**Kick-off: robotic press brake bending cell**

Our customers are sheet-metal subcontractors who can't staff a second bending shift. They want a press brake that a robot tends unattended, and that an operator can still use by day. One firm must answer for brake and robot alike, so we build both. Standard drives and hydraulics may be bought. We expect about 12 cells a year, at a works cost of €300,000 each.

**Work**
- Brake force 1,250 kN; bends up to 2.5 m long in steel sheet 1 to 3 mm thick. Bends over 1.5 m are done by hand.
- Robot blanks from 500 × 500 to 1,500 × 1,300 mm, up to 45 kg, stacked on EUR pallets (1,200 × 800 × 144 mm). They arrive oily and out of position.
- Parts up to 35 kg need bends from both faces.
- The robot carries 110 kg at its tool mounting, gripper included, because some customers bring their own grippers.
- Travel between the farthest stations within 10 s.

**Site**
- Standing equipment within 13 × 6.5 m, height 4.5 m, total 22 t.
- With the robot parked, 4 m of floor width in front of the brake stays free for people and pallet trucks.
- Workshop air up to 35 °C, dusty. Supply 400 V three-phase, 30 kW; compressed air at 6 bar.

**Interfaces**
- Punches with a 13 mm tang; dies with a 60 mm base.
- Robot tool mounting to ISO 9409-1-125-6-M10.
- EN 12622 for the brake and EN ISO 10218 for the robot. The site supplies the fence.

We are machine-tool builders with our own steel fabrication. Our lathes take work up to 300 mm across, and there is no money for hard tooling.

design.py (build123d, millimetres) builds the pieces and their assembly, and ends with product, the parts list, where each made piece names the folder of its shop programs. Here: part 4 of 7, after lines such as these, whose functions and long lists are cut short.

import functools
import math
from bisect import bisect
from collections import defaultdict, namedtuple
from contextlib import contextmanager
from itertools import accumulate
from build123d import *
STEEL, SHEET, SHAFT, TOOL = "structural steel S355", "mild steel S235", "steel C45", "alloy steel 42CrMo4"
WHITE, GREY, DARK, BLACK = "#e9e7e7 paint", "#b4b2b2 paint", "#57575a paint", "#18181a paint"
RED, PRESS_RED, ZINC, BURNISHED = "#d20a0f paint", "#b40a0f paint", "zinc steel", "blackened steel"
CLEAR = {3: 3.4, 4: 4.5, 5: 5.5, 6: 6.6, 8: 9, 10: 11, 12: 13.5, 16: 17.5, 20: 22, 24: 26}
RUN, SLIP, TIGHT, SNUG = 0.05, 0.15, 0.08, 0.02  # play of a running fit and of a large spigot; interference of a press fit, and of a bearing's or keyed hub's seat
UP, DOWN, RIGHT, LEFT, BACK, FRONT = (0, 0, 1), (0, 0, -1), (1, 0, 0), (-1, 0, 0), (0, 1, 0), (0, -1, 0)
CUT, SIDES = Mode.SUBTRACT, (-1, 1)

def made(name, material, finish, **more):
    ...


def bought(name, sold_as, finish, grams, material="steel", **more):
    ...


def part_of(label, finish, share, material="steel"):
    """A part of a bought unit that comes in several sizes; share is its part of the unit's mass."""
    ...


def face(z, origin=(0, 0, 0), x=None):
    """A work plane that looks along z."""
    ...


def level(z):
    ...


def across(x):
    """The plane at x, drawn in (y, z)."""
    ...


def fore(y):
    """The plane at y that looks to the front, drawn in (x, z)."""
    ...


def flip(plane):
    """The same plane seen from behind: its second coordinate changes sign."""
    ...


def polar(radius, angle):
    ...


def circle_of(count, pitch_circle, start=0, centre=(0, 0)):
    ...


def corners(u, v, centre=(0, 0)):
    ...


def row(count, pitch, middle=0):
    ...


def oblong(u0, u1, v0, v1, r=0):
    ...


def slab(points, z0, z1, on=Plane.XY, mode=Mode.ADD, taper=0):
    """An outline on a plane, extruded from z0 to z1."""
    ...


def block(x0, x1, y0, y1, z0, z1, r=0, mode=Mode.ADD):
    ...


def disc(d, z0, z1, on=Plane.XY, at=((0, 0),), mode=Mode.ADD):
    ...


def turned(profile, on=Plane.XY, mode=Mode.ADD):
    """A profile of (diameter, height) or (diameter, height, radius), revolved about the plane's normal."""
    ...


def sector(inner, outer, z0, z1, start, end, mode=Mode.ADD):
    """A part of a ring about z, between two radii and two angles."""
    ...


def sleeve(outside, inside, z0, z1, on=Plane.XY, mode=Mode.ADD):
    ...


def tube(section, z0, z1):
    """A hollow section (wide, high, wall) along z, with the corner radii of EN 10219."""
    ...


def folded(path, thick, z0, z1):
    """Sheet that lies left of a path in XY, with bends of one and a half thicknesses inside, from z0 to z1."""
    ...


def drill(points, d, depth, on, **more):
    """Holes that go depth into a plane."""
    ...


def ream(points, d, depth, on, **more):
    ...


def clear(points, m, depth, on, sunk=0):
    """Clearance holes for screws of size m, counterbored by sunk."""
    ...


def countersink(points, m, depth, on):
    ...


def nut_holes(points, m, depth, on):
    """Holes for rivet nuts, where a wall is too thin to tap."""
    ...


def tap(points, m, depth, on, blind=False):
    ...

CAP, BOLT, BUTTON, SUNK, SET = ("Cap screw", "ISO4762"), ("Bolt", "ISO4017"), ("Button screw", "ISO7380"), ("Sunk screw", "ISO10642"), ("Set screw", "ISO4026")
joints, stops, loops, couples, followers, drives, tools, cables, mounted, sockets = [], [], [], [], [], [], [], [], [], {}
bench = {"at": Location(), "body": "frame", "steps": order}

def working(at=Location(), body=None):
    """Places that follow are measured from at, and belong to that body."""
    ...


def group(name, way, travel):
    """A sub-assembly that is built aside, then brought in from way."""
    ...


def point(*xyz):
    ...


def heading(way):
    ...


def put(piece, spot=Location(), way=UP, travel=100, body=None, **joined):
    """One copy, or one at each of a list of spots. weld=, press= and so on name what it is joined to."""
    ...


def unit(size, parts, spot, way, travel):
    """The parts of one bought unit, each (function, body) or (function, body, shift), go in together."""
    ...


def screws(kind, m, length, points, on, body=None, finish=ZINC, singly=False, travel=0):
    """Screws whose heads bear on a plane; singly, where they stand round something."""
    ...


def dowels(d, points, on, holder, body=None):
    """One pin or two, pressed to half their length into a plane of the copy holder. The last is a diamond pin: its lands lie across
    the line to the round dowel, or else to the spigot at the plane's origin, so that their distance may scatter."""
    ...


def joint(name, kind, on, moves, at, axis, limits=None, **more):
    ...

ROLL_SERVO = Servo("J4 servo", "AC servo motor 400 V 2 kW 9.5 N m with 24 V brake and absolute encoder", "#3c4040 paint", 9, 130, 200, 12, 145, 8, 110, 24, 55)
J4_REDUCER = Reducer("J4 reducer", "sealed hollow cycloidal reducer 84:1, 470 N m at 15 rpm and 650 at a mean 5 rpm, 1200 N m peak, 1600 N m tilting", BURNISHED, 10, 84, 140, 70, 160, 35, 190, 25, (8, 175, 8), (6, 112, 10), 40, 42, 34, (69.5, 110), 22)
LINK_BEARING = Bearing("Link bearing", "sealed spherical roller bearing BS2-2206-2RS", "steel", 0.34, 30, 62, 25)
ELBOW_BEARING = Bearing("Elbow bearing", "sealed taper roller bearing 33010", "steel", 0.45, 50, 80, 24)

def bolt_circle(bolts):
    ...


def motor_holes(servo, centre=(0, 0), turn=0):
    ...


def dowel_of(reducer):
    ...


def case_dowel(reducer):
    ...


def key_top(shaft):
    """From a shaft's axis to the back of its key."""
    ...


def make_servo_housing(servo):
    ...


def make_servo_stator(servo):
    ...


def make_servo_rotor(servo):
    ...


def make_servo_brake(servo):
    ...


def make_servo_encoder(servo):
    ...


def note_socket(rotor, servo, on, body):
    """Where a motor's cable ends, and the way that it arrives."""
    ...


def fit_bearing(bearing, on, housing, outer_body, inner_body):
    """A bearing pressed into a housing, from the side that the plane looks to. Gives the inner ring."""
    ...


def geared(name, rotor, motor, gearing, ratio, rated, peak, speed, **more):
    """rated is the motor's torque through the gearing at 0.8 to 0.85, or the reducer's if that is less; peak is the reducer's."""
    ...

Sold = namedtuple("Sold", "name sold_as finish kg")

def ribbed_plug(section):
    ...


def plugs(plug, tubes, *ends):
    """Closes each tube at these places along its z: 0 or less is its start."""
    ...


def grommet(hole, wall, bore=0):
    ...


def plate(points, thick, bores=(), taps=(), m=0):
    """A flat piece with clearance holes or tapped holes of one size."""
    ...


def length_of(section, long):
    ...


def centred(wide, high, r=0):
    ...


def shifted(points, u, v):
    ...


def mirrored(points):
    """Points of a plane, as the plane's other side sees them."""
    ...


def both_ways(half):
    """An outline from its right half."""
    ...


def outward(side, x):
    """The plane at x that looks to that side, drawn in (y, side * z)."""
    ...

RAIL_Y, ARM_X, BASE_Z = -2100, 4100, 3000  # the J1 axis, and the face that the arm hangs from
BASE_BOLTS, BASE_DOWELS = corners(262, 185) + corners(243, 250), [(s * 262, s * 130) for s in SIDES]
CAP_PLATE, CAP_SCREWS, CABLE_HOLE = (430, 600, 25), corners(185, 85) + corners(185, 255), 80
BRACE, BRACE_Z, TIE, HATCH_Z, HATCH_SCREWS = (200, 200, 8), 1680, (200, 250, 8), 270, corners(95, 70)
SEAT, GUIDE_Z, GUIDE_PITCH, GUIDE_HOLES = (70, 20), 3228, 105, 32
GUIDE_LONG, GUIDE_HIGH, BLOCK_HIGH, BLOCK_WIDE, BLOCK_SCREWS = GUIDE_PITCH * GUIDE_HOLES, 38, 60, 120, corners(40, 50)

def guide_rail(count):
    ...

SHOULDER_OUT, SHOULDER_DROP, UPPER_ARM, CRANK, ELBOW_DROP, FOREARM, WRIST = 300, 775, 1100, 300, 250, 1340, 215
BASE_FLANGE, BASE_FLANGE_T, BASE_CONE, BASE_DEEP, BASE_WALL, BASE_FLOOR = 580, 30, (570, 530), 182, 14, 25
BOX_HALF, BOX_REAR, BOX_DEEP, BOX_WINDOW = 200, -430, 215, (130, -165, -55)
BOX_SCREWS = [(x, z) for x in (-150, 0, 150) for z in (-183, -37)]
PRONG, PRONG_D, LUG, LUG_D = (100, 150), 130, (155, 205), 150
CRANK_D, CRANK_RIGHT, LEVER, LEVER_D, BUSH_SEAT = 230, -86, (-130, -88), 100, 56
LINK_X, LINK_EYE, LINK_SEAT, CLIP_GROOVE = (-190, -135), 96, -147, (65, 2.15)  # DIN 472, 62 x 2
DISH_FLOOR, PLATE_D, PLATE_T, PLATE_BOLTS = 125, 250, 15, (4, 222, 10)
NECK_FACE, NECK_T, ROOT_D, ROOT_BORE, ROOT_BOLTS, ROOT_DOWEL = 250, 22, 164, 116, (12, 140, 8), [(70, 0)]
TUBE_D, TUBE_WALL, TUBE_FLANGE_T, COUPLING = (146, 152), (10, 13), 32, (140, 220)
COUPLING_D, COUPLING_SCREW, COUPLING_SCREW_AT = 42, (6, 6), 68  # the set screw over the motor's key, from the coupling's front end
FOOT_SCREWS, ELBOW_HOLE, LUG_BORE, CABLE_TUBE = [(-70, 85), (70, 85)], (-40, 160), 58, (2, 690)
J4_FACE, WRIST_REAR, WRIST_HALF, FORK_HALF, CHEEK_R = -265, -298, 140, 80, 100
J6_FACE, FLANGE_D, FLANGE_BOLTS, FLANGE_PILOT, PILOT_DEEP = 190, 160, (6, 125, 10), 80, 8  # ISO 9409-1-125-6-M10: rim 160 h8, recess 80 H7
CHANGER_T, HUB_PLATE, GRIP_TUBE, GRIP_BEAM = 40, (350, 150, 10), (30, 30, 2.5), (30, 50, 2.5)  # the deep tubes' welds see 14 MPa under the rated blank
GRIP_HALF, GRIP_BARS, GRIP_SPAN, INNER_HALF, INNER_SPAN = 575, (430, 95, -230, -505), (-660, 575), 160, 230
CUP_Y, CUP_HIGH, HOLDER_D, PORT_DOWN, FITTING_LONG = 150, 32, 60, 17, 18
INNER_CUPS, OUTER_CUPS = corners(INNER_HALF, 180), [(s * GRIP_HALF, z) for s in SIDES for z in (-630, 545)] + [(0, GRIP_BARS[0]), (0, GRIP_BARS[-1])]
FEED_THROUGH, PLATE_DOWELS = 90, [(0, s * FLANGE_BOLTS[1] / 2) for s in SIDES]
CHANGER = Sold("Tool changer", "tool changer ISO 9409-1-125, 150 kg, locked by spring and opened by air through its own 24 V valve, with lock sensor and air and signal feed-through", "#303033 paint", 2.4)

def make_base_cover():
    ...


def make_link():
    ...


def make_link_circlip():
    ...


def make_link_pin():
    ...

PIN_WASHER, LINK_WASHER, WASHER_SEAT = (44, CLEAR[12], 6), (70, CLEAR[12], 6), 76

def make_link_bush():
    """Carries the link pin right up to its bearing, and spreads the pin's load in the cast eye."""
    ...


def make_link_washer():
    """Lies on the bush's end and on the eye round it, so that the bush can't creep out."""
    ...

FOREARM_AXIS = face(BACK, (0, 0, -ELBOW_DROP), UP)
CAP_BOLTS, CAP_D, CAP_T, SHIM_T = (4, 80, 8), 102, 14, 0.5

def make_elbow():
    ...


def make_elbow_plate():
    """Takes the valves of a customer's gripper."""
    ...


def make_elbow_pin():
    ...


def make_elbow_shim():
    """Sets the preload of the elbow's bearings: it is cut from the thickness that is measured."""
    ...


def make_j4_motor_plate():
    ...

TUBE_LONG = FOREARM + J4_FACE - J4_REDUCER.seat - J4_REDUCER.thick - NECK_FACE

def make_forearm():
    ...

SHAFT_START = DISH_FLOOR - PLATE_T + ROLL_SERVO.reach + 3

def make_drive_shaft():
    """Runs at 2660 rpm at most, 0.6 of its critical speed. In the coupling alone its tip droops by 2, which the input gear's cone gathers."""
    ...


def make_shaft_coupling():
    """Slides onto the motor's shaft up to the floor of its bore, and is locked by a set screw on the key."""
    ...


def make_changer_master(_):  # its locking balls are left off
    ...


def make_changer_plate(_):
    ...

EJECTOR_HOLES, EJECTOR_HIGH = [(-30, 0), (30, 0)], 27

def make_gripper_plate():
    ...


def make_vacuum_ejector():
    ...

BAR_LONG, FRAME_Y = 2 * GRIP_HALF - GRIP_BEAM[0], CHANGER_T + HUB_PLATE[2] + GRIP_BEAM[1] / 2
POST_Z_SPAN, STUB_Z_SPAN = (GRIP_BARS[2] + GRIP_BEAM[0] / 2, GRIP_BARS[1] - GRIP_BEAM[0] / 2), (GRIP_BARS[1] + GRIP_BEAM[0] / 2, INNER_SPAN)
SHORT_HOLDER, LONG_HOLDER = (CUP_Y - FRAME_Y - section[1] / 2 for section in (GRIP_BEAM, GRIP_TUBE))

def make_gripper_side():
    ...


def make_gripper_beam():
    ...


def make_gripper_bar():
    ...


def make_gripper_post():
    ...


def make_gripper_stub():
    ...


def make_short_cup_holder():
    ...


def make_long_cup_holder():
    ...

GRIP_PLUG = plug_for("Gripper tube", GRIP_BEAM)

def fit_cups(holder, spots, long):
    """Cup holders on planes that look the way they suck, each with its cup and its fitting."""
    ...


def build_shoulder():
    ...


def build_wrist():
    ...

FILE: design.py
def build_gripper():
    nose, flat, half = face(BACK, x=UP), face(BACK), CHANGER_T / 2
    unit(CHANGER, [(make_changer_master, "flange")], nose, BACK, 100)
    screws(CAP, 10, 25, circle_of(*FLANGE_BOLTS[:2]), nose.offset(half - 11))
    tool, = unit(CHANGER, [(make_changer_plate, "flange")], nose.offset(half), BACK, 100)
    dowels(8, PLATE_DOWELS, flat.offset(CHANGER_T), tool)
    with group("gripper", BACK, 100):
        hub = put(make_gripper_plate, flat.offset(CHANGER_T))
        posts = put(make_gripper_post, [(s * INNER_HALF, FRAME_Y, POST_Z_SPAN[0]) for s in SIDES], BACK, weld=hub)
        spots = [face(RIGHT, (-BAR_LONG / 2, FRAME_Y, z), DOWN) for z in GRIP_BARS]
        beams = put(make_gripper_beam, spots[1:3], BACK, weld=posts)
        stubs = put(make_gripper_stub, [(s * INNER_HALF, FRAME_Y, STUB_Z_SPAN[0]) for s in SIDES], BACK, weld=beams[0])
        sides = put(make_gripper_side, [(s * GRIP_HALF, FRAME_Y, GRIP_SPAN[0]) for s in SIDES], BACK, weld=beams)
        put(make_gripper_bar, spots[::3], BACK, weld=sides)
        for holder, cups, long in ((make_short_cup_holder, INNER_CUPS + OUTER_CUPS[:4], SHORT_HOLDER), (make_long_cup_holder, OUTER_CUPS[4:], LONG_HOLDER)):
            fit_cups(holder, [face(BACK, (x, CUP_Y - long, z), UP if x >= 0 else DOWN) for x, z in cups], long)
            screws(CAP, 8, 12, cups, fore(CUP_Y - long - GRIP_TUBE[2]), travel=65)
        plugs(GRIP_PLUG, stubs, STUB_Z_SPAN[1] - STUB_Z_SPAN[0])
        plugs(GRIP_PLUG, sides, 0, GRIP_SPAN[1] - GRIP_SPAN[0])
        put(make_vacuum_ejector, flat.offset(CHANGER_T + HUB_PLATE[2]), BACK)
        screws(CAP, 5, 35, EJECTOR_HOLES, flat.offset(CHANGER_T + HUB_PLATE[2] + EJECTOR_HIGH))
    screws(CAP, 10, 25, bolt_circle(FLANGE_BOLTS), nose.offset(CHANGER_T + HUB_PLATE[2]))


def build_forearm(arm):
    b = ELBOW_BEARING
    for side in SIDES:
        fit_bearing(b, outward(side, side * (PRONG[1] - b.wide)), arm, "upper arm", "forearm")
    with group("elbow", DOWN, 300):
        elbow = put(make_elbow)
        put(make_link_bush, face(RIGHT, (LINK_SEAT, -CRANK, 0)), LEFT, 60, press=elbow)
    for side in SIDES:
        out, way = outward(side, side * (LUG[1] + 3)), (side, 0, 0)
        put(make_elbow_shim, out, way)
        put(make_elbow_pin, out.offset(SHIM_T), way, 110)
        screws(CAP, 8, 20, bolt_circle(CAP_BOLTS), out.offset(SHIM_T + CAP_T - 8))
    joint("elbow", "hinge", "upper arm", "forearm", (PRONG[1] - 12, 0, 0), RIGHT, (-66, 66))
    put(make_elbow_plate, (0, 0, -453), DOWN)
    screws(CAP, 8, 20, mirrored(FOOT_SCREWS), face(DOWN, (0, 0, -453)))
    dowels(8, ROOT_DOWEL, FOREARM_AXIS.offset(NECK_FACE), elbow)
    forearm = put(make_forearm, FOREARM_AXIS.offset(NECK_FACE), BACK)
    dowels(dowel_of(J4_REDUCER), case_dowel(J4_REDUCER), FOREARM_AXIS.offset(NECK_FACE + TUBE_LONG), forearm)
    screws(CAP, 8, 40, bolt_circle(ROOT_BOLTS), flip(FOREARM_AXIS.offset(NECK_FACE - NECK_T)))

    shaft_z, seat = J4_REDUCER.offset - ELBOW_DROP, flip(FOREARM_AXIS.offset(DISH_FLOOR))
    put(make_j4_motor_plate, seat, FRONT, 120)
    screws(CAP, 10, 30, bolt_circle(PLATE_BOLTS), seat.offset(PLATE_T))
    with group("J4 motor", FRONT, 130):
        parts = unit(ROLL_SERVO, [(make_servo_housing, "forearm"), (make_servo_rotor, "J4 rotor"), (make_servo_stator, "forearm"), (make_servo_brake, "forearm"), (make_servo_encoder, "forearm")],
                     back := face(FRONT, (0, DISH_FLOOR - PLATE_T, shaft_z)), FRONT, 100)
        put(make_shaft_coupling, face(FRONT, (0, COUPLING[1], shaft_z)), BACK, body="J4 rotor")
        screws(SET, *COUPLING_SCREW, [(0, COUPLING[1] - COUPLING_SCREW_AT)], level(shaft_z + key_top(ROLL_SERVO.shaft) + COUPLING_SCREW[1]), "J4 rotor")
    screws(CAP, 8, 25, motor_holes(ROLL_SERVO), back.offset(ROLL_SERVO.flange))
    note_socket("J4 rotor", ROLL_SERVO, back, "forearm")
    joint("J4 rotor", "hinge", "forearm", "J4 rotor", (0, DISH_FLOOR - PLATE_T - 10, shaft_z), BACK)
    put(make_drive_shaft, face(BACK, (0, SHAFT_START, shaft_z)), BACK, 900, "J4 rotor")
    with working((0, FOREARM, -ELBOW_DROP), "wrist"):
        with group("wrist", BACK, CABLE_TUBE[1] + 50):
            j4 = build_wrist()
        joint("J4", "hinge", "forearm", "wrist", (0, J4_FACE - 30, 0), BACK, (-280, 280))
        geared("J4", "J4 rotor", parts[:2], j4, J4_REDUCER.ratio, 640, 1200, 190)
        screws(CAP, 8, 50, bolt_circle(J4_REDUCER.case_bolts), face(FRONT, (0, J4_FACE - J4_REDUCER.seat - J4_REDUCER.thick - TUBE_FLANGE_T, 0), UP), "forearm", singly=True)


def build_link():
    b, ends, rings = LINK_BEARING, {"crank": 0, "forearm": -UPPER_ARM}, {}
    with group("link", LEFT, 20):
        link = put(make_link)
        for holder, z in ends.items():
            rings[holder] = fit_bearing(b, face(LEFT, (LINK_SEAT, 0, z)), link, "link", holder)
            put(make_link_circlip, face(LEFT, (LINK_SEAT - b.wide, 0, z)), LEFT, 30)
    bench["steps"][-1] = {"put": bench["steps"][-1]["put"], "path": [[-20, 0, 0], [0, -300, 0]]}
    for holder, z in ends.items():
        put(make_link_pin, face(RIGHT, (LINK_SEAT - b.wide, 0, z)), LEFT, 110, holder, press=rings[holder])
        put(make_link_washer, face(RIGHT, (LEVER[1], 0, z)), RIGHT, 20, holder)
        screws(CAP, 12, 30, [(0, z)], across(LEVER[1] + LINK_WASHER[2]), holder)
    joint("link", "hinge", "crank", "link", (LINK_SEAT - 12, 0, 0), RIGHT, (-66, 66))
    loops.append({"between": ["link", "forearm"], "at": point(LINK_SEAT - 12, 0, -UPPER_ARM), "axis": heading(RIGHT)})


def build_arm():
    with working((ARM_X, RAIL_Y, BASE_Z), "carriage"):
        with group("arm", DOWN, 200):
            arm = build_shoulder()
            with working((0, SHOULDER_OUT, -SHOULDER_DROP - UPPER_ARM), "forearm"):
                build_forearm(arm)
            with working((0, SHOULDER_OUT - CRANK, -SHOULDER_DROP), "link"):
                build_link()
            put(make_base_cover, fore(BOX_REAR), FRONT)
            screws(BUTTON, 6, 12, BOX_SCREWS, fore(BOX_REAR - 3))
        screws(CAP, 20, 70, BASE_BOLTS, face(DOWN, (0, 0, -BASE_FLANGE_T)), singly=True)
        with working((0, SHOULDER_OUT + FOREARM + WRIST, -SHOULDER_DROP - UPPER_ARM - ELBOW_DROP), "flange"):
            build_gripper()
            # The rated load takes in the gripper's 16 kg. Each cup that a blank covers holds 10 kg level or, on dry sheet, 5 kg upright, three times over; the four inner ones take small blanks.
            tools.append({"on": "Tool flange-1", "at": point(0, 100, 0), "payload_kg": 110})


# ================================================================ the press brake, 1250 kN on 3 m
RAM_HALF, RAM_T, RAM_Z, RAM_SHOULDER, RAM_TOP, RAM_NECK, STROKE = 1500, 60, 1370, 1730, 2400, 1130, 200
SIDE_X, SIDE_T, SIDE_FRONT, SIDE_REAR, SIDE_TOP, SILL_Z, THROAT = 1275, 50, 110, 1420, 2660, 520, (370, 730, 1400)
NOSE_TOP, NOSE_SWEEP, SILL_SWEEP, BED_FOOT = 2745, (170, 260), 180, 200  # nose and sill run into the frame by these radii, which hold it to 180 MPa at full force
SIDE_OUT, BED_T, BED_GAP, BED_TOP, TABLE_T, TABLE_TOP = SIDE_X + SIDE_T, 60, 50, 800, 80, 815
BED_PINS, END_PINS, BED_PIN_D, END_PIN_D = [(-265, 455), (265, 455)], [(-1090, 460), (1090, 460)], 200, 110
TIE_BOLTS, BUSH_D = [(-1240, 680), (0, 755), (1240, 680), (-615, 320), (615, 320)], (40, 80)
NIPPLES = [(s * x, z) for x, z in ((1165, 755), (378, 755), (378, 318)) for s in SIDES]
FOLLOWER_Z, FOLLOWER_HOLES, FOLLOWER_PITCH = (222, 635), 17, 80
CYLINDER_X, CYLINDER_Z, CYLINDER_HALF, ROD_PIN_Z, NOSE_Y = 1300, (1790, 2230), 110, 1660, -100
BORE_D, ROD_D = 180, 172  # two give 1250 kN at 245 bar; 28 l/min bends at 9 mm/s and returns at 105
PREFILL_OFF, PREFILL_Z, PREFILL_PIPE, PREFILL_D = 75, 2100, (60.3, 3.2), 54  # feeds the fast approach, 230 l/min a side
PREFILL_AT = [(s * (CYLINDER_X - PREFILL_OFF), PREFILL_Z) for s in SIDES]
CYLINDER_BOLTS, TOP_BEAM_T, TOP_BEAM_Z = [(x, z) for x in (-135, 135) for z in (60, 220, 380)], 40, 1800

VALVE_BLOCK, VALVE_Z, VALVE_SCREWS = (170, 160, 55), 2130, corners(68, 62)
RAM_GUIDE_X, RAM_GUIDE_Z, RAM_RAIL_Z, RAM_RAIL_HOLES = 1060, (1515, 1930), 1795, 8  # two blocks a side, 415 apart, take the tools' thrust and its moment
SCALE_X, SCALE_T, SCALE_Y, SCALE_Z, SCALE_FOOT = SIDE_OUT + 6, 12, 130, (1420, 1740), [(80, 625), (80, 700)]
SCALE_SCREWS, HEAD_AT, HEAD_SCREWS = [(SCALE_Y, SCALE_Z[0] + 10), (SCALE_Y, SCALE_Z[1] - 10)], (1420, 1680), [(0, -22), (0, 22)]
HOLDERS, HOLDER_PITCH, HOLDER_WIDE, HOLDER_Z, TANG = 15, 192, 150, 1279, (13, 30)  # European tooling: a 13 x 30 tang
HOLDER_SCREWS, BAR_SCREW_Z, HEEL, HEEL_SCREWS = [(-40, 41), (40, 41)], 1415, (1423, 40), [(x, 1447) for x in row(8, 384)]
DIE_RAIL, DIE, DIES, DIE_VEE, DIE_BAR, DIE_SCREW_Z = (60, 80), (60, 60, 415), 7, 16, (30, 95), 858  # European tooling: a 60 wide die
DIE_RAIL_SCREWS = [(x, 0) for x in row(8, 380)]
HOOD_X, HOOD_Y, HOOD_Z, HOOD_T, COVER_Z = (1020, 1495), -180, (1735, 2760), 3, 2180
HOOD_MIDDLE, HOOD_HIGH = sum(HOOD_Z) / 2, HOOD_Z[1] - HOOD_Z[0]
HOOD_SCREWS, HOOD_SIDE_SCREWS = row(4, 270), row(2, 660)
TANK_Y, TANK_Z, TANK_T, LID_T = (400, 1050), (2030, 2430), 5, 10
RIM_Z, GASKET, COVER_HOLE, COVER_BOLTS, COVERS_X, DRAIN_AT = TANK_Z[1] + TANK_T, (38, 3), 250, (6, 290, 10), (-620, 620), (0, TANK_Y[1] - 80)
LID_Z, LID_SCREWS = RIM_Z + 0.8 * GASKET[1], [(x, y) for x in row(9, 305) for y in (TANK_Y[0] - 25, TANK_Y[1] + 25)]
PUMP_AT, PUMP_SCREWS, MANIFOLD_AT, MANIFOLD_SCREWS, FILTER_AT, FILTER_SCREWS = (-900, 640), corners(105, 142), (-40, 600), corners(190, 105), (490, 600), [(-70, 0), (70, 0)]
SUCTION_OFF, SUCTION_D, BREATHER_AT = 450, 48, (900, 680)
GUARD_X, GUARD_Y, GUARD_HALF, GUARD_Z, GUARD_T, WINDOW = 1800, 180, 410, (210, 2020), 3, (240, 700, 1805)
STAY, POST_LONG, POST_HOLES, POST_OFF, POST_Z, TOP_POST_Z = (40, 40, 4), 450, (-160, 160), 210, 220, 1920
STAY_LONG = GUARD_X - GUARD_T - STAY[0] - SIDE_OUT
PANE_SCREWS = [(y, z) for y in (-254, 254) for z in row(3, 520, 1252)]
LASER_Z, LASER_SCREWS = 1528, [(0, -45), (0, 45)]
BOX_AT, BOX_HOLES, PRESS_CABLES_AT, PRESS_EARTH = (1250, 1650), corners(110, 315), (1250, 1220), (1250, 400)
CONSOLE_Y, CONSOLE_Z, CONSOLE_X, CONSOLE_SCREWS, SWING_X, SWING_Z = SIDE_FRONT + TOP_BEAM_T + 40, 2215, (-1990, -1400), corners(50, 50), -2110, 2275
CONSOLE_STAY, CONSOLE_CABLE = (80, 80, 4), (-10, -28)
BOOM_TURN, BOOM_LONG, BOOM_D, BOOM_RISE, SWING_RANGE, PANEL_TOP = -75, 1240, (48.3, 3.2), 55, (-45, 20), 1568
BOOM_SOCKET, PEG_AT = BOOM_D[0] + 0.4, 85  # each socket has a screw that pegs its tube

# the back gauge and the regrip stand run on one size of linear module
Module = namedtuple("Module", "name sold_as finish kg span ears motor")
MODULE, MODULE_END, MODULE_MOTOR, SLIDE_HALF, SLIDE_T, EAR_T, SLIDE_HOLES = (110, 70), 60, (70, 160), 100, 20, 12, (85, 40)
MODULE_HIGH = MODULE[1] + SLIDE_T
GAUGE_Y, GAUGE_Z, DEPTH_Z, FINGERS_X, FINGER, FINGER_Y, TIP_Y = 390, 860, 660, (480, 920), (100, 60, 4), (170, 450), 65
BEAM_REACH = SIDE_X - 2 * MODULE_HIGH
LINEAR = "ball screw module 110 with 400 V 0.75 kW servo, brake and absolute encoder"
DEPTH_MODULE = Module("Depth module", LINEAR + ", 650 stroke", "aluminium", 17, (-155, 695), (140, 660), 1)
HEIGHT_MODULE = Module("Height module", LINEAR + ", 200 stroke", "aluminium", 12, (-200, 200), (DEPTH_Z - GAUGE_Z - 40, DEPTH_Z - GAUGE_Z + 40), -1)
FINGER_MODULE = Module("Gauge beam", "belt module 110 with two slides, each with a 400 V 0.4 kW servo and absolute encoder", "aluminium", 32, (MODULE_END - BEAM_REACH, BEAM_REACH - MODULE_END), (), 0)
CYLINDER = Sold("Press cylinder", "hydraulic press cylinder 180 x 200, 250 bar, with prefill valve and O-ring ports", DARK, 175)
SCALE = Sold("Ram scale", "sealed linear scale 270, 1 um, 5 V, for press brakes, with its reading head on a ball-ended arm", "aluminium", 1.2)
HAND_HOLE = Sold("Cleaning cover", "tank cleaning cover 320 with weld-on ring and bonded NBR seal", WHITE, 9)
SWING = Sold("Swing joint", "support arm wall joint 48 with friction brake and stops", "#c9c7c7 paint", 4.5)


def ear_holes(module):
    return [(x, s * SLIDE_HOLES[0]) for x in module.ears for s in SIDES]


def side_frame(side):
    (deep, low, high), seat, back = THROAT, CYLINDER_Z[1], SIDE_FRONT + TOP_BEAM_T
    module = shifted(ear_holes(DEPTH_MODULE), GAUGE_Y, DEPTH_Z)
    with BuildPart() as frame:
        slab([(-BED_GAP, 0), (250, 0), (270, 15), (1100, 15), (1120, 0), (SIDE_REAR, 0), (SIDE_REAR, SIDE_TOP, 40), (600, SIDE_TOP, 200), (350, NOSE_TOP, 200), (NOSE_Y, NOSE_TOP, 40), (NOSE_Y, seat),
              (back + 55, seat, NOSE_SWEEP[0]), (back + 150, seat - 150, NOSE_SWEEP[1]), (back + 150, seat - 280, 60), (back, seat - 330), (back, TOP_BEAM_Z), (SIDE_FRONT, TOP_BEAM_Z), (SIDE_FRONT, high),
              (deep, high, 130), (deep, low, 2 * SILL_SWEEP), (SIDE_FRONT + 90, SILL_Z, SILL_SWEEP), (-BED_GAP, SILL_Z)], 0, SIDE_T)
        disc(24, 0, SIDE_T, at=[(back, TOP_BEAM_Z)], mode=CUT)  # clears the top beam's edge
        tap([*shifted(BOX_HOLES, *BOX_AT), PRESS_EARTH] if side > 0 else module, 8, 18, level(SIDE_T), blind=True)
        if side > 0:
            disc(CABLE_HOLE + 20, 0, SIDE_T, at=[PRESS_CABLES_AT], mode=CUT)
            tap(mirrored(module), 8, 18, flip(Plane.XY), blind=True)
    return frame.part


@made("Left side frame", STEEL, WHITE)
def make_left_side_frame():
    return side_frame(-1)


@made("Right side frame", STEEL, WHITE)
def make_right_side_frame():
    return side_frame(1)


@made("Anchor foot", STEEL, WHITE)
def make_anchor_foot():
    with BuildPart() as flat:
        plate([(0, -100), (140, -60, 20), (140, 60, 20), (0, 100)], 25, [(85, 0)], m=24)
    return flat.part


@made("Rear tie", STEEL, WHITE)
def make_rear_tie():
    return length_of(BRACE, 2 * SIDE_X)


def pin_bores(thick, end_pins):
    """In the bed plates they are cut small, and ground in line through both after welding, to the pitch of the table's."""
    disc(BED_PIN_D, 0, thick, at=BED_PINS, mode=CUT)
    disc(end_pins, 0, thick, at=END_PINS, mode=CUT)


def follower_holes():
    return [(x, z) for x in row(2 * FOLLOWER_HOLES, FOLLOWER_PITCH) for z in FOLLOWER_Z]


@made("Front bed plate", STEEL, WHITE)
def make_front_bed_plate():
    with BuildPart() as flat:
        plate(both_ways([(915, 15), (930, 0), (SIDE_OUT, 0), (SIDE_OUT, 190), (1375, 190), (1375, 730), (SIDE_OUT, 730), (SIDE_OUT, BED_TOP)]), BED_T, TIE_BOLTS, m=20)
        pin_bores(BED_T, END_PIN_D)
        tap(follower_holes(), 6, 14, level(BED_T), blind=True)
        tap(NIPPLES, 8, 10, level(BED_T), blind=True)
        drill(NIPPLES, 5, BED_T, level(BED_T))
    return flat.part


@made("Rear bed plate", STEEL, WHITE)
def make_rear_bed_plate():
    with BuildPart() as flat:
        plate(both_ways([(SIDE_X - 1, BED_FOOT), (SIDE_X - 1, SILL_Z), (SCALE_X, SILL_Z), (SCALE_X, BED_TOP)]), BED_T, taps=TIE_BOLTS, m=20)
        disc(70, 0, BED_T, at=[(s * (SIDE_X - 21), SILL_Z + 10) for s in SIDES], mode=CUT)  # rounds the notch that sits on the sill
        pin_bores(BED_T, END_PIN_D)
        for side in SIDES:
            tap([(z, 0) for _, z in SCALE_FOOT], 12, 22, face((side, 0, 0), (side * SCALE_X, 0, BED_T / 2)), blind=True)
    return flat.part


@made("Bed table", STEEL, GREY)
def make_bed_table():
    """Hangs on the two middle pins, so that it bends as the ram does."""
    with BuildPart() as flat:
        plate(both_ways([(SIDE_X - 5, BED_FOOT + 15), (SIDE_X - 5, 560, 30), (RAM_HALF, 560, 20), (RAM_HALF, TABLE_TOP)]), TABLE_T)
        pin_bores(TABLE_T, END_PIN_D + 10)
        drill(TIE_BOLTS, BUSH_D[0] + 4, TABLE_T, level(TABLE_T))
        tap(DIE_RAIL_SCREWS, 12, 25, face(BACK, (0, TABLE_TOP, TABLE_T / 2)), blind=True)
    return flat.part


def bush_profile():
    spigot, flange, thick = *BUSH_D, BED_GAP - TABLE_T / 2 - 2 * RUN
    return [(CLEAR[20], 0), (flange - 1, 0), (flange, 0.5), (flange, thick - 0.5), (flange - 1, thick), (spigot, thick), (spigot, BED_GAP - 1), (spigot - 2, BED_GAP), (CLEAR[20], BED_GAP)]


@made("Table bush", "phosphor bronze", "bronze")
def make_table_bush():
    """Two meet in the table and space the bed plates, and their flanges guide it; they are faced to the gap as welded."""
    with BuildPart() as bush:
        turned(bush_profile())
    return bush.part


def bed_pin_profile(d, bore):
    """Shrunk in."""
    d, long = d + TIGHT, 2 * (BED_GAP + BED_T) + 6
    return [(bore, 0), (d - 3, 0), (d, 1.5), (d, long - 1.5), (d - 3, long), (bore, long)]


@made("Bed pin", SHAFT, "#bdbbbb paint")
def make_bed_pin():
    with BuildPart() as pin:
        turned(bed_pin_profile(BED_PIN_D, 0))
        drill([(0, 0)], 36, 60, level(bed_pin_profile(0, 0)[-1][1]), blind=True)
    return pin.part


@made("End pin", SHAFT, "#9a9899 paint")
def make_end_pin():
    with BuildPart() as pin:
        turned(bed_pin_profile(END_PIN_D, 0))
        tap([(0, 0)], 16, 30, level(bed_pin_profile(0, 0)[-1][1]), blind=True)
    return pin.part


@bought("Grease nipple", "button head grease nipple M8", "brass", 25, "brass", threads=[{"male": True, "d": 8, "pitch": 1.25, "from": [0, 0, 0], "to": [0, 0, -8]}])
def make_grease_nipple():
    with BuildPart() as nipple:
        turned([(0, -8), (8, -8), (8, 0), (0, 0)])
        slab(circle_of(6, 22), 0, 6)
        turned([(0, 6), (10, 6), (10, 9), (16, 9), (16, 12, 1), (0, 12)])
    return nipple.part


@bought("Follower rail", "profile rail size 25 for sheet followers", "steel", 4500)
def make_follower_rail():
    half = FOLLOWER_HOLES * FOLLOWER_PITCH / 2
    with BuildPart() as rail:
        slab(both_ways([(11.5, 0), (11.5, 7), (8, 10), (8, 13), (11.5, 16), (11.5, 22)]), -half, half, Plane.YZ)
        clear([(x, 0) for x in row(FOLLOWER_HOLES, FOLLOWER_PITCH)], 6, 22, level(22), sunk=9)
    return rail.part


def die_screws():
    return [(x, DIE_SCREW_Z) for x in row(16, 190)]


def die_set_screws():
    return [(x + s * 130, TABLE_TOP + DIE_RAIL[1] + 10) for x in row(DIES, DIE[2]) for s in SIDES]


def long_bar(z0, high, thick, spots, m, hole=clear):
    """A flat bar of the ram's length, drawn in (x, z), with a row of holes."""
    with BuildPart() as bar:
        block(-RAM_HALF, RAM_HALF, z0, z0 + high, 0, thick)
        hole(spots, m, thick, level(thick))
    return bar.part


@made("Die rail", SHAFT, BLACK)
def make_die_rail():
    wide, high = DIE_RAIL
    with BuildPart() as rail:
        add(long_bar(TABLE_TOP, high, wide, die_screws(), 12))
        countersink(DIE_RAIL_SCREWS, 12, high, face(BACK, (0, TABLE_TOP + high, wide / 2)))
    return rail.part


@made("Die clamp bar", SHAFT, "#2a2a2c paint")
def make_die_clamp_bar():
    return long_bar(TABLE_TOP + 5, DIE_BAR[1], DIE_BAR[0], die_screws(), 12)


@made("Die fence bar", SHAFT, "#2a2a2c paint")
def make_die_fence_bar():
    with BuildPart() as bar:
        block(-RAM_HALF, RAM_HALF, TABLE_TOP + 5, TABLE_TOP + 5 + DIE_BAR[1], 0, DIE_BAR[0])
        tap(die_screws(), 12, DIE_BAR[0], level(DIE_BAR[0]))
        tap(die_set_screws(), 8, DIE_BAR[0], level(DIE_BAR[0]))
    return bar.part


@made("Die", TOOL, BURNISHED)
def make_die():
    wide, high, long = DIE
    with BuildPart() as die:
        slab([(-wide / 2, 0), (wide / 2, 0), (wide / 2, high), (DIE_VEE / 2, high), (0, high - DIE_VEE / 2), (-DIE_VEE / 2, high), (-wide / 2, high)], -long / 2, long / 2, Plane.YZ)
        slab(oblong(-1, 1, high - DIE_VEE / 2 - 1, high, 0.99), -long / 2, long / 2, Plane.YZ, CUT)  # a round root, against cracks
    return die.part


@made("Top beam", STEEL, WHITE)
def make_top_beam():
    """Its two legs go down between the side frames, are welded to them, and back the ram's lower guide blocks."""
    end, inner, foot = HOOD_X[1] - HOOD_T, RAM_GUIDE_X - 70, RAM_GUIDE_Z[0] - 85
    with BuildPart() as flat:
        plate(both_ways([(inner - 160, TOP_BEAM_Z, 100), (inner, foot, 10), (SIDE_X - 1, foot), (SIDE_X - 1, TOP_BEAM_Z), (end, TOP_BEAM_Z), (end, SIDE_TOP), (SIDE_OUT + 1, SIDE_TOP), (SIDE_OUT + 1, CYLINDER_Z[1] - 10), (SIDE_X - 1, CYLINDER_Z[1] - 10), (SIDE_X - 1, SIDE_TOP)]), TOP_BEAM_T,
              taps=[p for s in SIDES for p in shifted(CYLINDER_BOLTS, s * CYLINDER_X, CYLINDER_Z[0])], m=20)
        disc(PREFILL_D, 0, TOP_BEAM_T, at=PREFILL_AT, mode=CUT)
        clear([(s * RAM_GUIDE_X + u, z + v) for s in SIDES for z in RAM_GUIDE_Z for v, u in BLOCK_SCREWS], 12, TOP_BEAM_T, level(TOP_BEAM_T))
        for side in SIDES:
            tap([(z, 0) for z in HOOD_SIDE_SCREWS], 6, 14, face((side, 0, 0), (side * end, HOOD_MIDDLE, TOP_BEAM_T / 2)), blind=True)
    return flat.part


@part_of("barrel", None, 0.78)
def make_cylinder_barrel(_):
    half, high = CYLINDER_HALF, CYLINDER_Z[1] - CYLINDER_Z[0]
    with BuildPart() as barrel:
        block(-half, half, -half, half, 0, high, 20)
        block(-160, 160, half - 30, half, 0, high)
        tap(shifted(VALVE_SCREWS, 0, VALVE_Z - CYLINDER_Z[0]), 10, 20, fore(-half), blind=True)
        turned([(0, 0), (ROD_D + 2 * RUN, 0), (ROD_D + 2 * RUN, 60), (BORE_D, 60), (BORE_D, 140 + STROKE), (0, 140 + STROKE)], mode=CUT)
        disc(PREFILL_D, 0, 15, fore(half), [(s * PREFILL_OFF, PREFILL_Z - CYLINDER_Z[0]) for s in SIDES], CUT)  # the top beam blanks the outer port
        clear(CYLINDER_BOLTS, 20, 30, fore(half - 30))
    return barrel.part


@part_of("piston", "chrome", 0.22)
def make_cylinder_piston(_):
    foot, pin = RAM_SHOULDER - CYLINDER_Z[0], ROD_PIN_Z - CYLINDER_Z[0]
    with BuildPart() as piston:
        turned([(0, pin - 32), (38, pin - 32), (40 - 2 * RUN, pin - 31), (40 - 2 * RUN, foot), (ROD_D, foot), (ROD_D, 60 + STROKE), (BORE_D - 2 * RUN, 60 + STROKE), (BORE_D - 2 * RUN, 140 + STROKE), (0, 140 + STROKE)])
        disc(20 + 2 * RUN, -30, 30, fore(0), [(0, pin)], CUT)
    return piston.part


@bought("Holding valve", "press brake safety block 250 bar, flanged on the cylinder's ports: two monitored 24 V seat valves in series, counterbalance and relief valve", "#232326 paint", 11000)
def make_holding_valve():
    """Shuts the oil that carries the ram in the cylinder itself, so that no hose holds the ram up."""
    wide, high, deep = VALVE_BLOCK
    with BuildPart() as valve:
        slab(centred(wide, high, 6), 0, deep)
        disc(38, high / 2, high / 2 + 75, Plane.XZ, [(s * 35, deep / 2) for s in SIDES])
        clear(VALVE_SCREWS, 10, deep, level(deep), sunk=22)
    return valve.part


@made("Scale bracket", STEEL, GREY)
def make_scale_bracket():
    """Stands on the bed and reaches round the throat, free of the side frame, so that the scale reads ram against bed however far the frame opens."""
    (deep, low, high), wide, front = THROAT, 115, SCALE_Y - 28
    with BuildPart() as flat:
        plate([(BED_GAP + 5, low - wide - 15, 8), (deep + wide, low - wide - 15, 330), (deep + wide, high + wide, 230), (SCALE_Y + 70, high + wide, 40), (SCALE_Y + 28, SCALE_Z[1] + 10, 8), (front, SCALE_Z[1] + 10, 8),
               (front, high + 5, 8), (deep + 5, high + 5, 135), (deep + 5, low - 5, 225), (BED_GAP + 5, low - 5, 8)], SCALE_T, SCALE_FOOT, m=12)
        tap(SCALE_SCREWS, 5, SCALE_T, level(SCALE_T))
    return flat.part


@part_of("body", None, 0.6, "aluminium")
def make_scale_body(_):
    half = (SCALE_Z[1] - SCALE_Z[0]) / 2
    with BuildPart() as body:
        block(-18, 18, -half, half, 0, 6, 4)
        block(-18, 18, 20 - half, half - 20, 6, 24)
        clear([(0, s * (half - 10)) for s in SIDES], 5, 6, level(6))
    return body.part


@part_of("head", "#232326 paint", 0.4, "aluminium")
def make_scale_head(_):
    reach, inner = SCALE_Y - RAM_T / 2, SCALE_X + SCALE_T + 24.5 - HEAD_AT[0]
    with BuildPart() as head:
        block(-14, 14, -32, 32, 0, 8, 4)
        block(-8, 8, -10, 10, 8, reach + 15)
        block(inner, 8, -14, 14, reach - 15, reach + 15)
        clear(HEAD_SCREWS, 6, 8, level(8))
    return head.part


def bar_screws():
    return [(x, BAR_SCREW_Z) for x in row(2 * HOLDERS, HOLDER_PITCH / 2)]


def ram_rail_screws(side):
    return [(side * RAM_GUIDE_X, z) for z in row(RAM_RAIL_HOLES, GUIDE_PITCH, RAM_RAIL_Z)]


@made("Ram", STEEL, PRESS_RED)
def make_ram():
    with BuildPart() as ram:
        plate(both_ways([(RAM_HALF, RAM_Z), (RAM_HALF, RAM_SHOULDER), (RAM_NECK, RAM_SHOULDER, 40), (RAM_NECK, RAM_TOP, 20)]), RAM_T)
        tap(bar_screws(), 10, 20, level(RAM_T), blind=True)
        tap(HEEL_SCREWS, 8, 16, level(RAM_T), blind=True)
        for side in SIDES:
            drill([(0, 0)], 40, 105, face(BACK, (side * CYLINDER_X, RAM_SHOULDER, RAM_T / 2)), blind=True)
            ream([(side * CYLINDER_X, ROD_PIN_Z)], 20, RAM_T, level(RAM_T))
            tap(mirrored(ram_rail_screws(side)), 12, 18, flip(Plane.XY), blind=True)
            tap(mirrored(shifted(HEAD_SCREWS, side * HEAD_AT[0], HEAD_AT[1])), 6, 14, flip(Plane.XY), blind=True)
            tap([(u + v, 0) for u, v in LASER_SCREWS], 8, 18, face((side, 0, 0), (side * RAM_HALF, LASER_Z, RAM_T / 2)), blind=True)
    return ram.part


def rod_pin_profile():
    return [(0, 2 - RAM_T), (18, 2 - RAM_T), (20 + 2 * SNUG, 3 - RAM_T), (20 + 2 * SNUG, 0), (70, 0), (70, 9), (64, 12), (0, 12)]


@made("Rod pin", TOOL, BURNISHED)
def make_rod_pin():
    with BuildPart() as pin:
        turned(rod_pin_profile())
    return pin.part


@part_of("short rail", "steel", RAM_RAIL_HOLES / GUIDE_HOLES)
def make_short_rail(_):
    return guide_rail(RAM_RAIL_HOLES)


@made("Guide pad", STEEL, WHITE)
def make_guide_pad():
    with BuildPart() as flat:
        plate(centred(140, BLOCK_WIDE, 8), SIDE_FRONT - RAM_T / 2 - BLOCK_HIGH, BLOCK_SCREWS, m=12)
    return flat.part


@made("Heel strip", SHAFT, "steel")
def make_heel_strip():
    """The clamp bar rocks on it, and so presses the holders' tangs."""
    return long_bar(*HEEL, TANG[0], HEEL_SCREWS, 8, countersink)


@made("Holder clamp bar", SHAFT, BLACK)
def make_holder_clamp_bar():
    return long_bar(RAM_Z, 60, 20, bar_screws(), 10)


HOLDER_HIGH, HOLDER_FRONT, HOLDER_BACK, PUNCH_SEAT, JAW = RAM_Z - HOLDER_Z, -RAM_T / 2 - TANG[0], 20, -7, (50, 16)
JAW_SEAT = PUNCH_SEAT - TANG[0] + 0.2  # the jaw's pad meets a punch's tang before the jaw lies on its seat
JAW_STEP, JAW_TOP = TANG[1] + 2, JAW[0] + 2
JAW_LIP, JAW_PAD, JAW_RELIEF = (8, 13, 3), 21, 1.5  # the lip's edges and height, for the tang's safety groove; the pad's upper edge


@made("Punch holder", SHAFT, ZINC)
def make_punch_holder():
    """Takes the punches of the job in hand, 130 to 160 high; none is fitted."""
    with BuildPart() as holder:
        slab([(HOLDER_BACK, 0), (HOLDER_BACK, HOLDER_HIGH), (-RAM_T / 2, HOLDER_HIGH), (-RAM_T / 2, HOLDER_HIGH + TANG[1]), (HOLDER_FRONT, HOLDER_HIGH + TANG[1]), (HOLDER_FRONT, JAW[0] + 3),
              (JAW_SEAT, JAW[0] + 3), (JAW_SEAT, TANG[1] + 1), (PUNCH_SEAT, TANG[1] + 1), (PUNCH_SEAT, 0)], -HOLDER_WIDE / 2, HOLDER_WIDE / 2, Plane.YZ)
        tap(HOLDER_SCREWS, 8, 16, fore(JAW_SEAT), blind=True)
    return holder.part


@made("Punch jaw", SHAFT, BURNISHED)
def make_punch_jaw():
    """Presses the middle of a tang, which so lies flat on the holder; its lip keeps a loosened punch from falling."""
    low, high, lip = JAW_LIP
    with BuildPart() as flat:
        slab([(0, JAW[1]), (0, JAW_RELIEF), (low, JAW_RELIEF), (low, -lip), (high, -lip), (high, 0), (JAW_PAD, 0), (JAW_PAD, JAW_RELIEF), (JAW_STEP, JAW_RELIEF), (JAW_STEP, 0), (JAW_TOP, 0), (JAW_TOP, JAW[1])],
             -HOLDER_WIDE / 2, HOLDER_WIDE / 2, Plane.YZ)
        clear(HOLDER_SCREWS, 8, JAW[1], level(JAW[1]))
    return flat.part


@bought("Laser guard", "press brake laser guard 24 V, sender or receiver, on its slide bracket", "#d6d4d4 paint", 6500, "aluminium")
def make_laser_guard():
    with BuildPart() as guard:
        block(0, 12, -28, 28, -60, 60)
        block(0, 190, -20, 20, -27, 27)
        block(165, 225, -45, 15, -125, 585, 5)
        block(70, 240, -100, 40, -193, -118, 8)
        disc(40, 64, 70, Plane.YZ, [(0, -155)])
        clear(LASER_SCREWS, 8, 12, across(12))
    return guard.part


HOOD_PATH = [(HOOD_X[0], HOOD_Y), (HOOD_X[1], HOOD_Y), (HOOD_X[1], SIDE_FRONT + TOP_BEAM_T)]
CHEEK_PATH = [(HOOD_X[0], -RAM_T / 2 - 8), (HOOD_X[0], HOOD_Y + HOOD_T), (HOOD_X[0] + 45, HOOD_Y + HOOD_T)]
COVER_PATH = [(SIDE_FRONT + TOP_BEAM_T, HOOD_Z[1]), (HOOD_Y, HOOD_Z[1]), (HOOD_Y, COVER_Z), (HOOD_Y + 40, COVER_Z)]


def hood_screws():
    return [(HOOD_X[0] + 28, z) for z in HOOD_SCREWS]


@made("Hood", SHEET, "#dedcdc paint")
def make_hood():
    with BuildPart() as hood:
        folded(HOOD_PATH, HOOD_T, -HOOD_HIGH / 2, HOOD_HIGH / 2)
        clear(hood_screws(), 5, HOOD_T, fore(HOOD_Y))
        clear([(SIDE_FRONT + TOP_BEAM_T / 2, z) for z in HOOD_SIDE_SCREWS], 6, HOOD_T, across(HOOD_X[1]))
    return hood.part


@made("Hood cheek", SHEET, "#566362 paint")
def make_hood_cheek():
    with BuildPart() as cheek:
        folded(CHEEK_PATH, HOOD_T, HOOD_T - HOOD_HIGH / 2, HOOD_HIGH / 2 - HOOD_T)
        nut_holes(hood_screws(), 5, HOOD_T, fore(HOOD_Y + HOOD_T))
    return cheek.part


@made("Hood lid", SHEET, "#dedcdc paint")
def make_hood_lid():
    with BuildPart() as flat:
        plate(oblong(HOOD_X[0] + 1, HOOD_X[1] - HOOD_T, HOOD_Y + HOOD_T, SIDE_FRONT + TOP_BEAM_T, 6), HOOD_T)
    return flat.part


@made("Front cover", SHEET, WHITE)
def make_front_cover():
    with BuildPart() as cover:
        folded(COVER_PATH, HOOD_T, -HOOD_X[0], HOOD_X[0])
    return cover.part


TANK_PATH = [(TANK_Y[0] - 45, TANK_Z[1]), (TANK_Y[0], TANK_Z[1]), (TANK_Y[0], TANK_Z[0]), (TANK_Y[1], TANK_Z[0]), (TANK_Y[1], TANK_Z[1]), (TANK_Y[1] + 45, TANK_Z[1])]


@made("Oil tank", SHEET, WHITE)
def make_oil_tank():
    """The side frames are its ends."""
    with BuildPart() as tank:
        folded(TANK_PATH, TANK_T, -SIDE_X, SIDE_X)
        nut_holes([(y, x) for x, y in LID_SCREWS], 8, TANK_T, face(BACK, (0, RIM_Z, 0)))
        drill([(z, x) for x, z in PREFILL_AT], PREFILL_D, TANK_T, outward(-1, TANK_Y[0]))
        drill([(sum(TANK_Z) / 2, x) for x in COVERS_X], COVER_HOLE, TANK_T, outward(1, TANK_Y[1]))
        drill([DRAIN_AT[::-1]], 25, TANK_T, fore(TANK_Z[0]))
    return tank.part


@made("Tank ledge", SHEET, WHITE)
def make_tank_ledge():
    """Carries the lid's gasket along a side frame."""
    with BuildPart() as flat:
        plate(centred(GASKET[0] + 2, TANK_Y[1] - TANK_Y[0] - 2 * TANK_T), TANK_T)
    return flat.part


@bought("Lid gasket", "self-adhesive sealing strip 38 x 3, nitrile, laid as a frame", "black rubber", 950, "rubber NBR")
def make_lid_gasket():
    (wide, thick), front, rear = GASKET, TANK_PATH[0][0], TANK_PATH[-1][0]
    with BuildPart() as gasket:
        plate(oblong(1 - SIDE_X, SIDE_X - 1, front, rear), thick, LID_SCREWS, m=8)
        block(1 - SIDE_X + wide, SIDE_X - 1 - wide, front + wide, rear - wide, 0, thick, mode=CUT)
    return gasket.part


@part_of("ring", None, 0.45)
def make_cover_ring(_):
    with BuildPart() as ring:
        sleeve(COVER_BOLTS[1] + 30, COVER_HOLE, 0, 20)
        tap(bolt_circle(COVER_BOLTS), 10, 15, level(20), blind=True)
    return ring.part


@part_of("lid", None, 0.55)
def make_cover_lid(_):
    with BuildPart() as lid:
        disc(COVER_BOLTS[1] + 30, 0, 8)
        clear(bolt_circle(COVER_BOLTS), 10, 8, level(8))
    return lid.part


@bought("Drain valve", "weld-on ball valve 25 with a plugged outlet", "steel", 700)
def make_drain_valve():
    with BuildPart() as valve:
        turned([(25, 0), (42, 0), (42, 25), (54, 30), (54, 65), (42, 70), (42, 95), (0, 95), (0, 35), (25, 35)])
        disc(14, 20, 45, Plane.YZ, [(0, 50)])
        block(41, 45, -10, 110, 41, 59)
    return valve.part


@made("Prefill pipe", SHEET, WHITE)
def make_prefill_pipe():
    with BuildPart() as pipe:
        sleeve(PREFILL_PIPE[0], PREFILL_PIPE[0] - 2 * PREFILL_PIPE[1], 0, TANK_Y[0] - SIDE_FRONT - TOP_BEAM_T)
    return pipe.part


@made("Tank lid", STEEL, WHITE)
def make_tank_lid():
    with BuildPart() as flat:
        plate(oblong(1 - SIDE_X, SIDE_X - 1, TANK_PATH[0][0], TANK_PATH[-1][0], 5), LID_T, LID_SCREWS, m=8)
        tap(shifted(PUMP_SCREWS, *PUMP_AT) + shifted(MANIFOLD_SCREWS, *MANIFOLD_AT) + shifted(FILTER_SCREWS, *FILTER_AT), 10, LID_T, level(LID_T))
        disc(60, 0, LID_T, at=[FILTER_AT, BREATHER_AT], mode=CUT)
        disc(SUCTION_D + 8, 0, LID_T, at=[(PUMP_AT[0] + SUCTION_OFF, PUMP_AT[1])], mode=CUT)
    return flat.part


@bought("Suction grommet", "push-in grommet 56 for pipe 48", "black rubber", 18, "rubber NBR")
def make_suction_grommet():
    return grommet(SUCTION_D + 8, LID_T, 0.97 * SUCTION_D)


@bought("Filler breather", "weld-on filler neck with breather cap 10 um and dipstick", ZINC, 600)
def make_filler_breather():
    with BuildPart() as neck:
        turned([(60, 0), (70, 0), (70, 45), (80, 45), (80, 100, 8), (0, 100), (0, 60), (60, 60)])
    return neck.part


@bought("Pump unit", "gear pump 28 l/min 250 bar on a motor 400 V 11 kW, with suction pipe", "#cfd0d2 paint", 95000)
def make_pump_unit():
    axis = face(RIGHT, (0, 0, 145))
    with BuildPart() as pump:
        turned([(0, -270), (220, -270, 20), (250, -190), (250, 190), (270, 190), (270, 215), (170, 380), (130, 380), (130, 520, 10), (0, 520)], axis)
        block(-130, 130, -160, 160, 0, 15, 8)
        block(-110, 110, -60, 60, 15, 40)
        block(-70, 70, 110, 185, 100, 190, 6)
        disc(SUCTION_D, -330, 100, at=[(SUCTION_OFF, 0)])
        clear(PUMP_SCREWS, 10, 15, level(15))
    return pump.part


def valve_screws():
    return [(x + s * 26, s * 36) for x in row(4, 105) for s in SIDES]


@bought("Manifold", "press brake manifold 250 bar with relief and pressure control valves", "steel", 90000)
def make_manifold():
    with BuildPart() as manifold:
        block(-215, 215, -125, 125, 0, 15, 8)
        block(-215, 215, -60, 60, 15, 265)
        clear(MANIFOLD_SCREWS, 10, 15, level(15))
        tap(valve_screws(), 6, 14, level(265), blind=True)
    return manifold.part


@bought("Ram valve", "proportional valve size 6, 24 V 2.5 A, with spool monitor", "#232326 paint", 3500)
def make_ram_valve():
    with BuildPart() as valve:
        block(-35, 35, -45, 45, 0, 70, 4)
        disc(44, -120, 120, fore(0), [(0, 38)])
        block(-15, 15, -105, -75, 55, 90, 3)
        clear([(s * 26, s * 36) for s in SIDES], 6, 70, level(70))
    return valve.part


@bought("Oil filter", "return line filter 10 um, 100 l/min", "#b9c9dd paint", 5000, "aluminium")
def make_oil_filter():
    with BuildPart() as can:
        block(-85, 85, -30, 30, 0, 15, 20)
        turned([(0, -150), (56, -150), (56, 0), (110, 0), (110, 405, 10), (0, 405)])
        clear(FILTER_SCREWS, 10, 15, level(15))
    return can.part


@bought("Press control", "press brake control 400 V: breakers, ram valve amplifiers, six gauge drives, pump starter with overload relay, safety unit, 24 V 10 A supply, cable glands", "#d9d7d7 paint", 28000)
def make_press_control():
    with BuildPart() as box:
        block(-150, 150, -295, 295, 0, 130, 8)
        block(-130, 130, -330, 330, 0, 4, 8)
        clear(BOX_HOLES, 8, 4, level(4))
    return box.part


GUARD_PATH = [(-50, -GUARD_HALF), (0, -GUARD_HALF), (0, GUARD_HALF), (-50, GUARD_HALF)]


def guard_screws():
    return [(s * POST_OFF, POST_Z + POST_LONG / 2 + z) for s in SIDES for z in POST_HOLES] + [(y, TOP_POST_Z) for y in POST_HOLES]


@made("Side guard", SHEET, "#cfcdcd paint")
def make_side_guard():
    with BuildPart() as guard:
        folded(GUARD_PATH, GUARD_T, *GUARD_Z)
        slab(oblong(-WINDOW[0], WINDOW[0], *WINDOW[1:], 15), -GUARD_T, 0, Plane.YZ, CUT)
        clear(guard_screws(), 6, GUARD_T, Plane.YZ)
        clear(PANE_SCREWS, 5, GUARD_T, Plane.YZ)
    return guard.part


@made("Guard pane", "acrylic", "clear")
def make_guard_pane():
    with BuildPart() as pane:
        plate(oblong(-WINDOW[0] - 28, WINDOW[0] + 28, WINDOW[1] - 20, WINDOW[2] + 20, 10), 5, PANE_SCREWS, m=5)
    return pane.part


@made("Guard post", STEEL, WHITE)
def make_guard_post():
    with BuildPart() as post:
        tube(STAY, -POST_LONG / 2, POST_LONG / 2)
        nut_holes([(0, z) for z in POST_HOLES], 6, STAY[2], across(STAY[0] / 2))
    return post.part


@made("Guard stay", STEEL, WHITE)
def make_guard_stay():
    with BuildPart() as bar:
        slab(centred(*STAY[:2]), 0, STAY_LONG)
    return bar.part


SHORT_STAY = (STAY_LONG - STAY[0]) / 2


@made("Short stay", STEEL, WHITE)
def make_short_stay():
    return length_of(STAY, SHORT_STAY)


def module_section(play=0):
    half, high = MODULE[0] / 2 + play, MODULE[1]
    return both_ways([(half, 0), (half, high - 22 + play), (half - 6, high - 22 + play), (half - 6, high - 12 - play), (half, high - 12 - play), (half, high + play)])


@part_of("body", None, 0.85, "aluminium")
def make_module_body(module):
    (start, end), (wide, high), (frame, long) = module.span, MODULE, MODULE_MOTOR
    with BuildPart() as body:
        slab(module_section(), start, end, Plane.YZ)
        for side, x in zip(SIDES, module.span):
            outer = x + side * MODULE_END
            block(*sorted((x, outer)), -wide / 2, wide / 2, 0, high + 12)
            if module.motor == side:
                slab(oblong(-frame / 2, frame / 2, 6, 6 + frame, 10), outer, outer + side * long, Plane.YZ)
            if not module.motor:
                block(*sorted((outer, outer - side * EAR_T)), -wide / 2, wide / 2, high / 2 - SLIDE_HALF, high / 2 + SLIDE_HALF)
                block(*sorted((x - side * 90, x - side * (90 + frame))), -frame / 2, frame / 2, -long, 0, 10)
                clear(corners(*SLIDE_HOLES[::-1]), 8, EAR_T, face((-side, 0, 0), (outer - side * EAR_T, 0, high / 2)))
        for x in module.ears:
            block(x - 18, x + 18, -SLIDE_HALF, SLIDE_HALF, 0, EAR_T, 5)
        if module.ears:
            clear(ear_holes(module), 8, EAR_T, level(EAR_T))
    return body.part


@part_of("slide", None, 0.06, "aluminium")
def make_module_slide(_):
    with BuildPart() as carriage:
        block(-SLIDE_HALF, SLIDE_HALF, -MODULE[0] / 2 - 8, MODULE[0] / 2 + 8, MODULE[1] - 26, MODULE_HIGH)
        slab(module_section(RUN), -SLIDE_HALF, SLIDE_HALF, Plane.YZ, CUT)
        tap([(x, s * SLIDE_HOLES[1]) for x in row(3, SLIDE_HOLES[0]) for s in SIDES], 8, 15, level(MODULE_HIGH), blind=True)
    return carriage.part

FINGER_SCREWS, TIP_SCREWS, TIP = [(0, GAUGE_Y + s * SLIDE_HOLES[1]) for s in SIDES], [(0, FINGER_Y[0] + 30), (0, FINGER_Y[0] + 90)], (50, 15)


@made("Gauge finger", STEEL, PRESS_RED)
def make_gauge_finger():
    top = face(BACK, (0, FINGER[1] / 2, 0))
    with BuildPart() as finger:
        tube(FINGER, -FINGER_Y[1], -FINGER_Y[0])
        drill(FINGER_SCREWS, 16, FINGER[2], top)  # lets the screws' heads through
        clear(FINGER_SCREWS, 8, FINGER[2], top.offset(FINGER[2] - FINGER[1]))
        clear(TIP_SCREWS, 8, FINGER[2], top)
    return finger.part


@made("Finger end", STEEL, PRESS_RED)
def make_finger_end():
    """Closes the finger round its tip."""
    wide, high, wall = FINGER
    with BuildPart() as flat:
        plate(centred(wide, high, 2 * wall), 3)
        block(-TIP[0] / 2 - 0.5, TIP[0] / 2 + 0.5, high / 2 - wall - TIP[1] - 0.5, high / 2 - wall + 0.5, 0, 3, 0.5, CUT)
    return flat.part


@made("Finger tip", SHAFT, ZINC)
def make_finger_tip():
    half = TIP[0] / 2
    with BuildPart() as flat:
        plate(both_ways([(10, TIP_Y, 3), (half, TIP_Y + 50), (half, FINGER_Y[0] + 110)]), TIP[1], taps=TIP_SCREWS, m=8)
    return flat.part


@made("Console stay", STEEL, WHITE)
def make_console_stay():
    return length_of(CONSOLE_STAY, CONSOLE_X[1] - CONSOLE_X[0])


@bought("Console plug", "ribbed plug for tube 80 x 80 x 4, pierced for a cable", "black plastic", 40, "LDPE")
def make_console_plug():
    with BuildPart() as cap:
        ribbed_plug(CONSOLE_STAY)
        disc(9, 0, 3, at=[CONSOLE_CABLE], mode=CUT)
    return cap.part


@made("Console plate", STEEL, WHITE)
def make_console_plate():
    with BuildPart() as flat:
        plate(centred(125, 125, 10), 10, taps=CONSOLE_SCREWS, m=8)
        disc(40, 0, 10, mode=CUT)
    return flat.part


def lug(start, end, grow=0):
    """The swing joint's stop, or the groove that it runs in."""
    sector(24, 36 + grow, 8 - grow, 20 + grow, start, end, CUT if grow else Mode.ADD)


@part_of("bracket", None, 0.65, "aluminium")
def make_swing_bracket(_):
    reach, low = CONSOLE_X[0] - 10 - SWING_X, CONSOLE_Z - SWING_Z
    with BuildPart() as bracket:
        turned([(0, low - 45), (70, low - 45, 20), (90, low), (90, 0), (50, 0), (50, 24), (58, 24), (58, 30), (0, 30)])
        disc(76, 0, reach, Plane.YZ, [(0, low)])
        slab(shifted(centred(125, 125, 10), 0, low), reach - 12, reach, Plane.YZ)
        lug(-10, 10)
        disc(34, low - 10, 30, mode=CUT)
        disc(36, -10, reach, Plane.YZ, [(0, low)], CUT)
        clear(shifted(CONSOLE_SCREWS, 0, -low), 8, 12, outward(-1, reach - 12))
    return bracket.part


@part_of("knuckle", None, 0.35, "aluminium")
def make_swing_knuckle(_):
    with BuildPart() as knuckle:
        turned([(0, RUN), (90, RUN), (90, 95, 25), (0, 95)])
        disc(64, 0, 110, Plane.YZ, [(0, BOOM_RISE)])
        turned([(0, 0), (50.1, 0), (50.1, 24 - RUN), (58.1, 24 - RUN), (58.1, 30 + RUN), (40, 30 + RUN), (40, 78), (0, 78)], mode=CUT)
        lug(-10 - SWING_RANGE[1] - BOOM_TURN, 10 - SWING_RANGE[0] - BOOM_TURN, RUN)
        turned([(0, 0), (36, 0), (36, 55), (BOOM_SOCKET, 55), (BOOM_SOCKET, 110), (0, 110)], face(RIGHT, (0, 0, BOOM_RISE)), CUT)
        tap([(PEG_AT, 0)], 8, 9, level(BOOM_RISE + 32))
    return knuckle.part


def round_tube(long, pegs):
    with BuildPart() as pipe:
        sleeve(BOOM_D[0], BOOM_D[0] - 2 * BOOM_D[1], 0, long)
        for turn, z in pegs:
            drill([(0, 0)], 8.4, 6, face((*polar(1, turn), 0), (*polar(BOOM_D[0] / 2, turn), z), UP))
    return pipe.part


DROP_LONG = SWING_Z + BOOM_RISE - 55 - PANEL_TOP + 40


@made("Boom", SHEET, WHITE)
def make_boom():
    return round_tube(BOOM_LONG - 110, [(90, PEG_AT - 55), (90, BOOM_LONG - PEG_AT - 55)])


@made("Drop tube", SHEET, WHITE)
def make_drop_tube():
    return round_tube(DROP_LONG, [(0, PEG_AT - 55), (BOOM_TURN - 90, DROP_LONG - 20)])
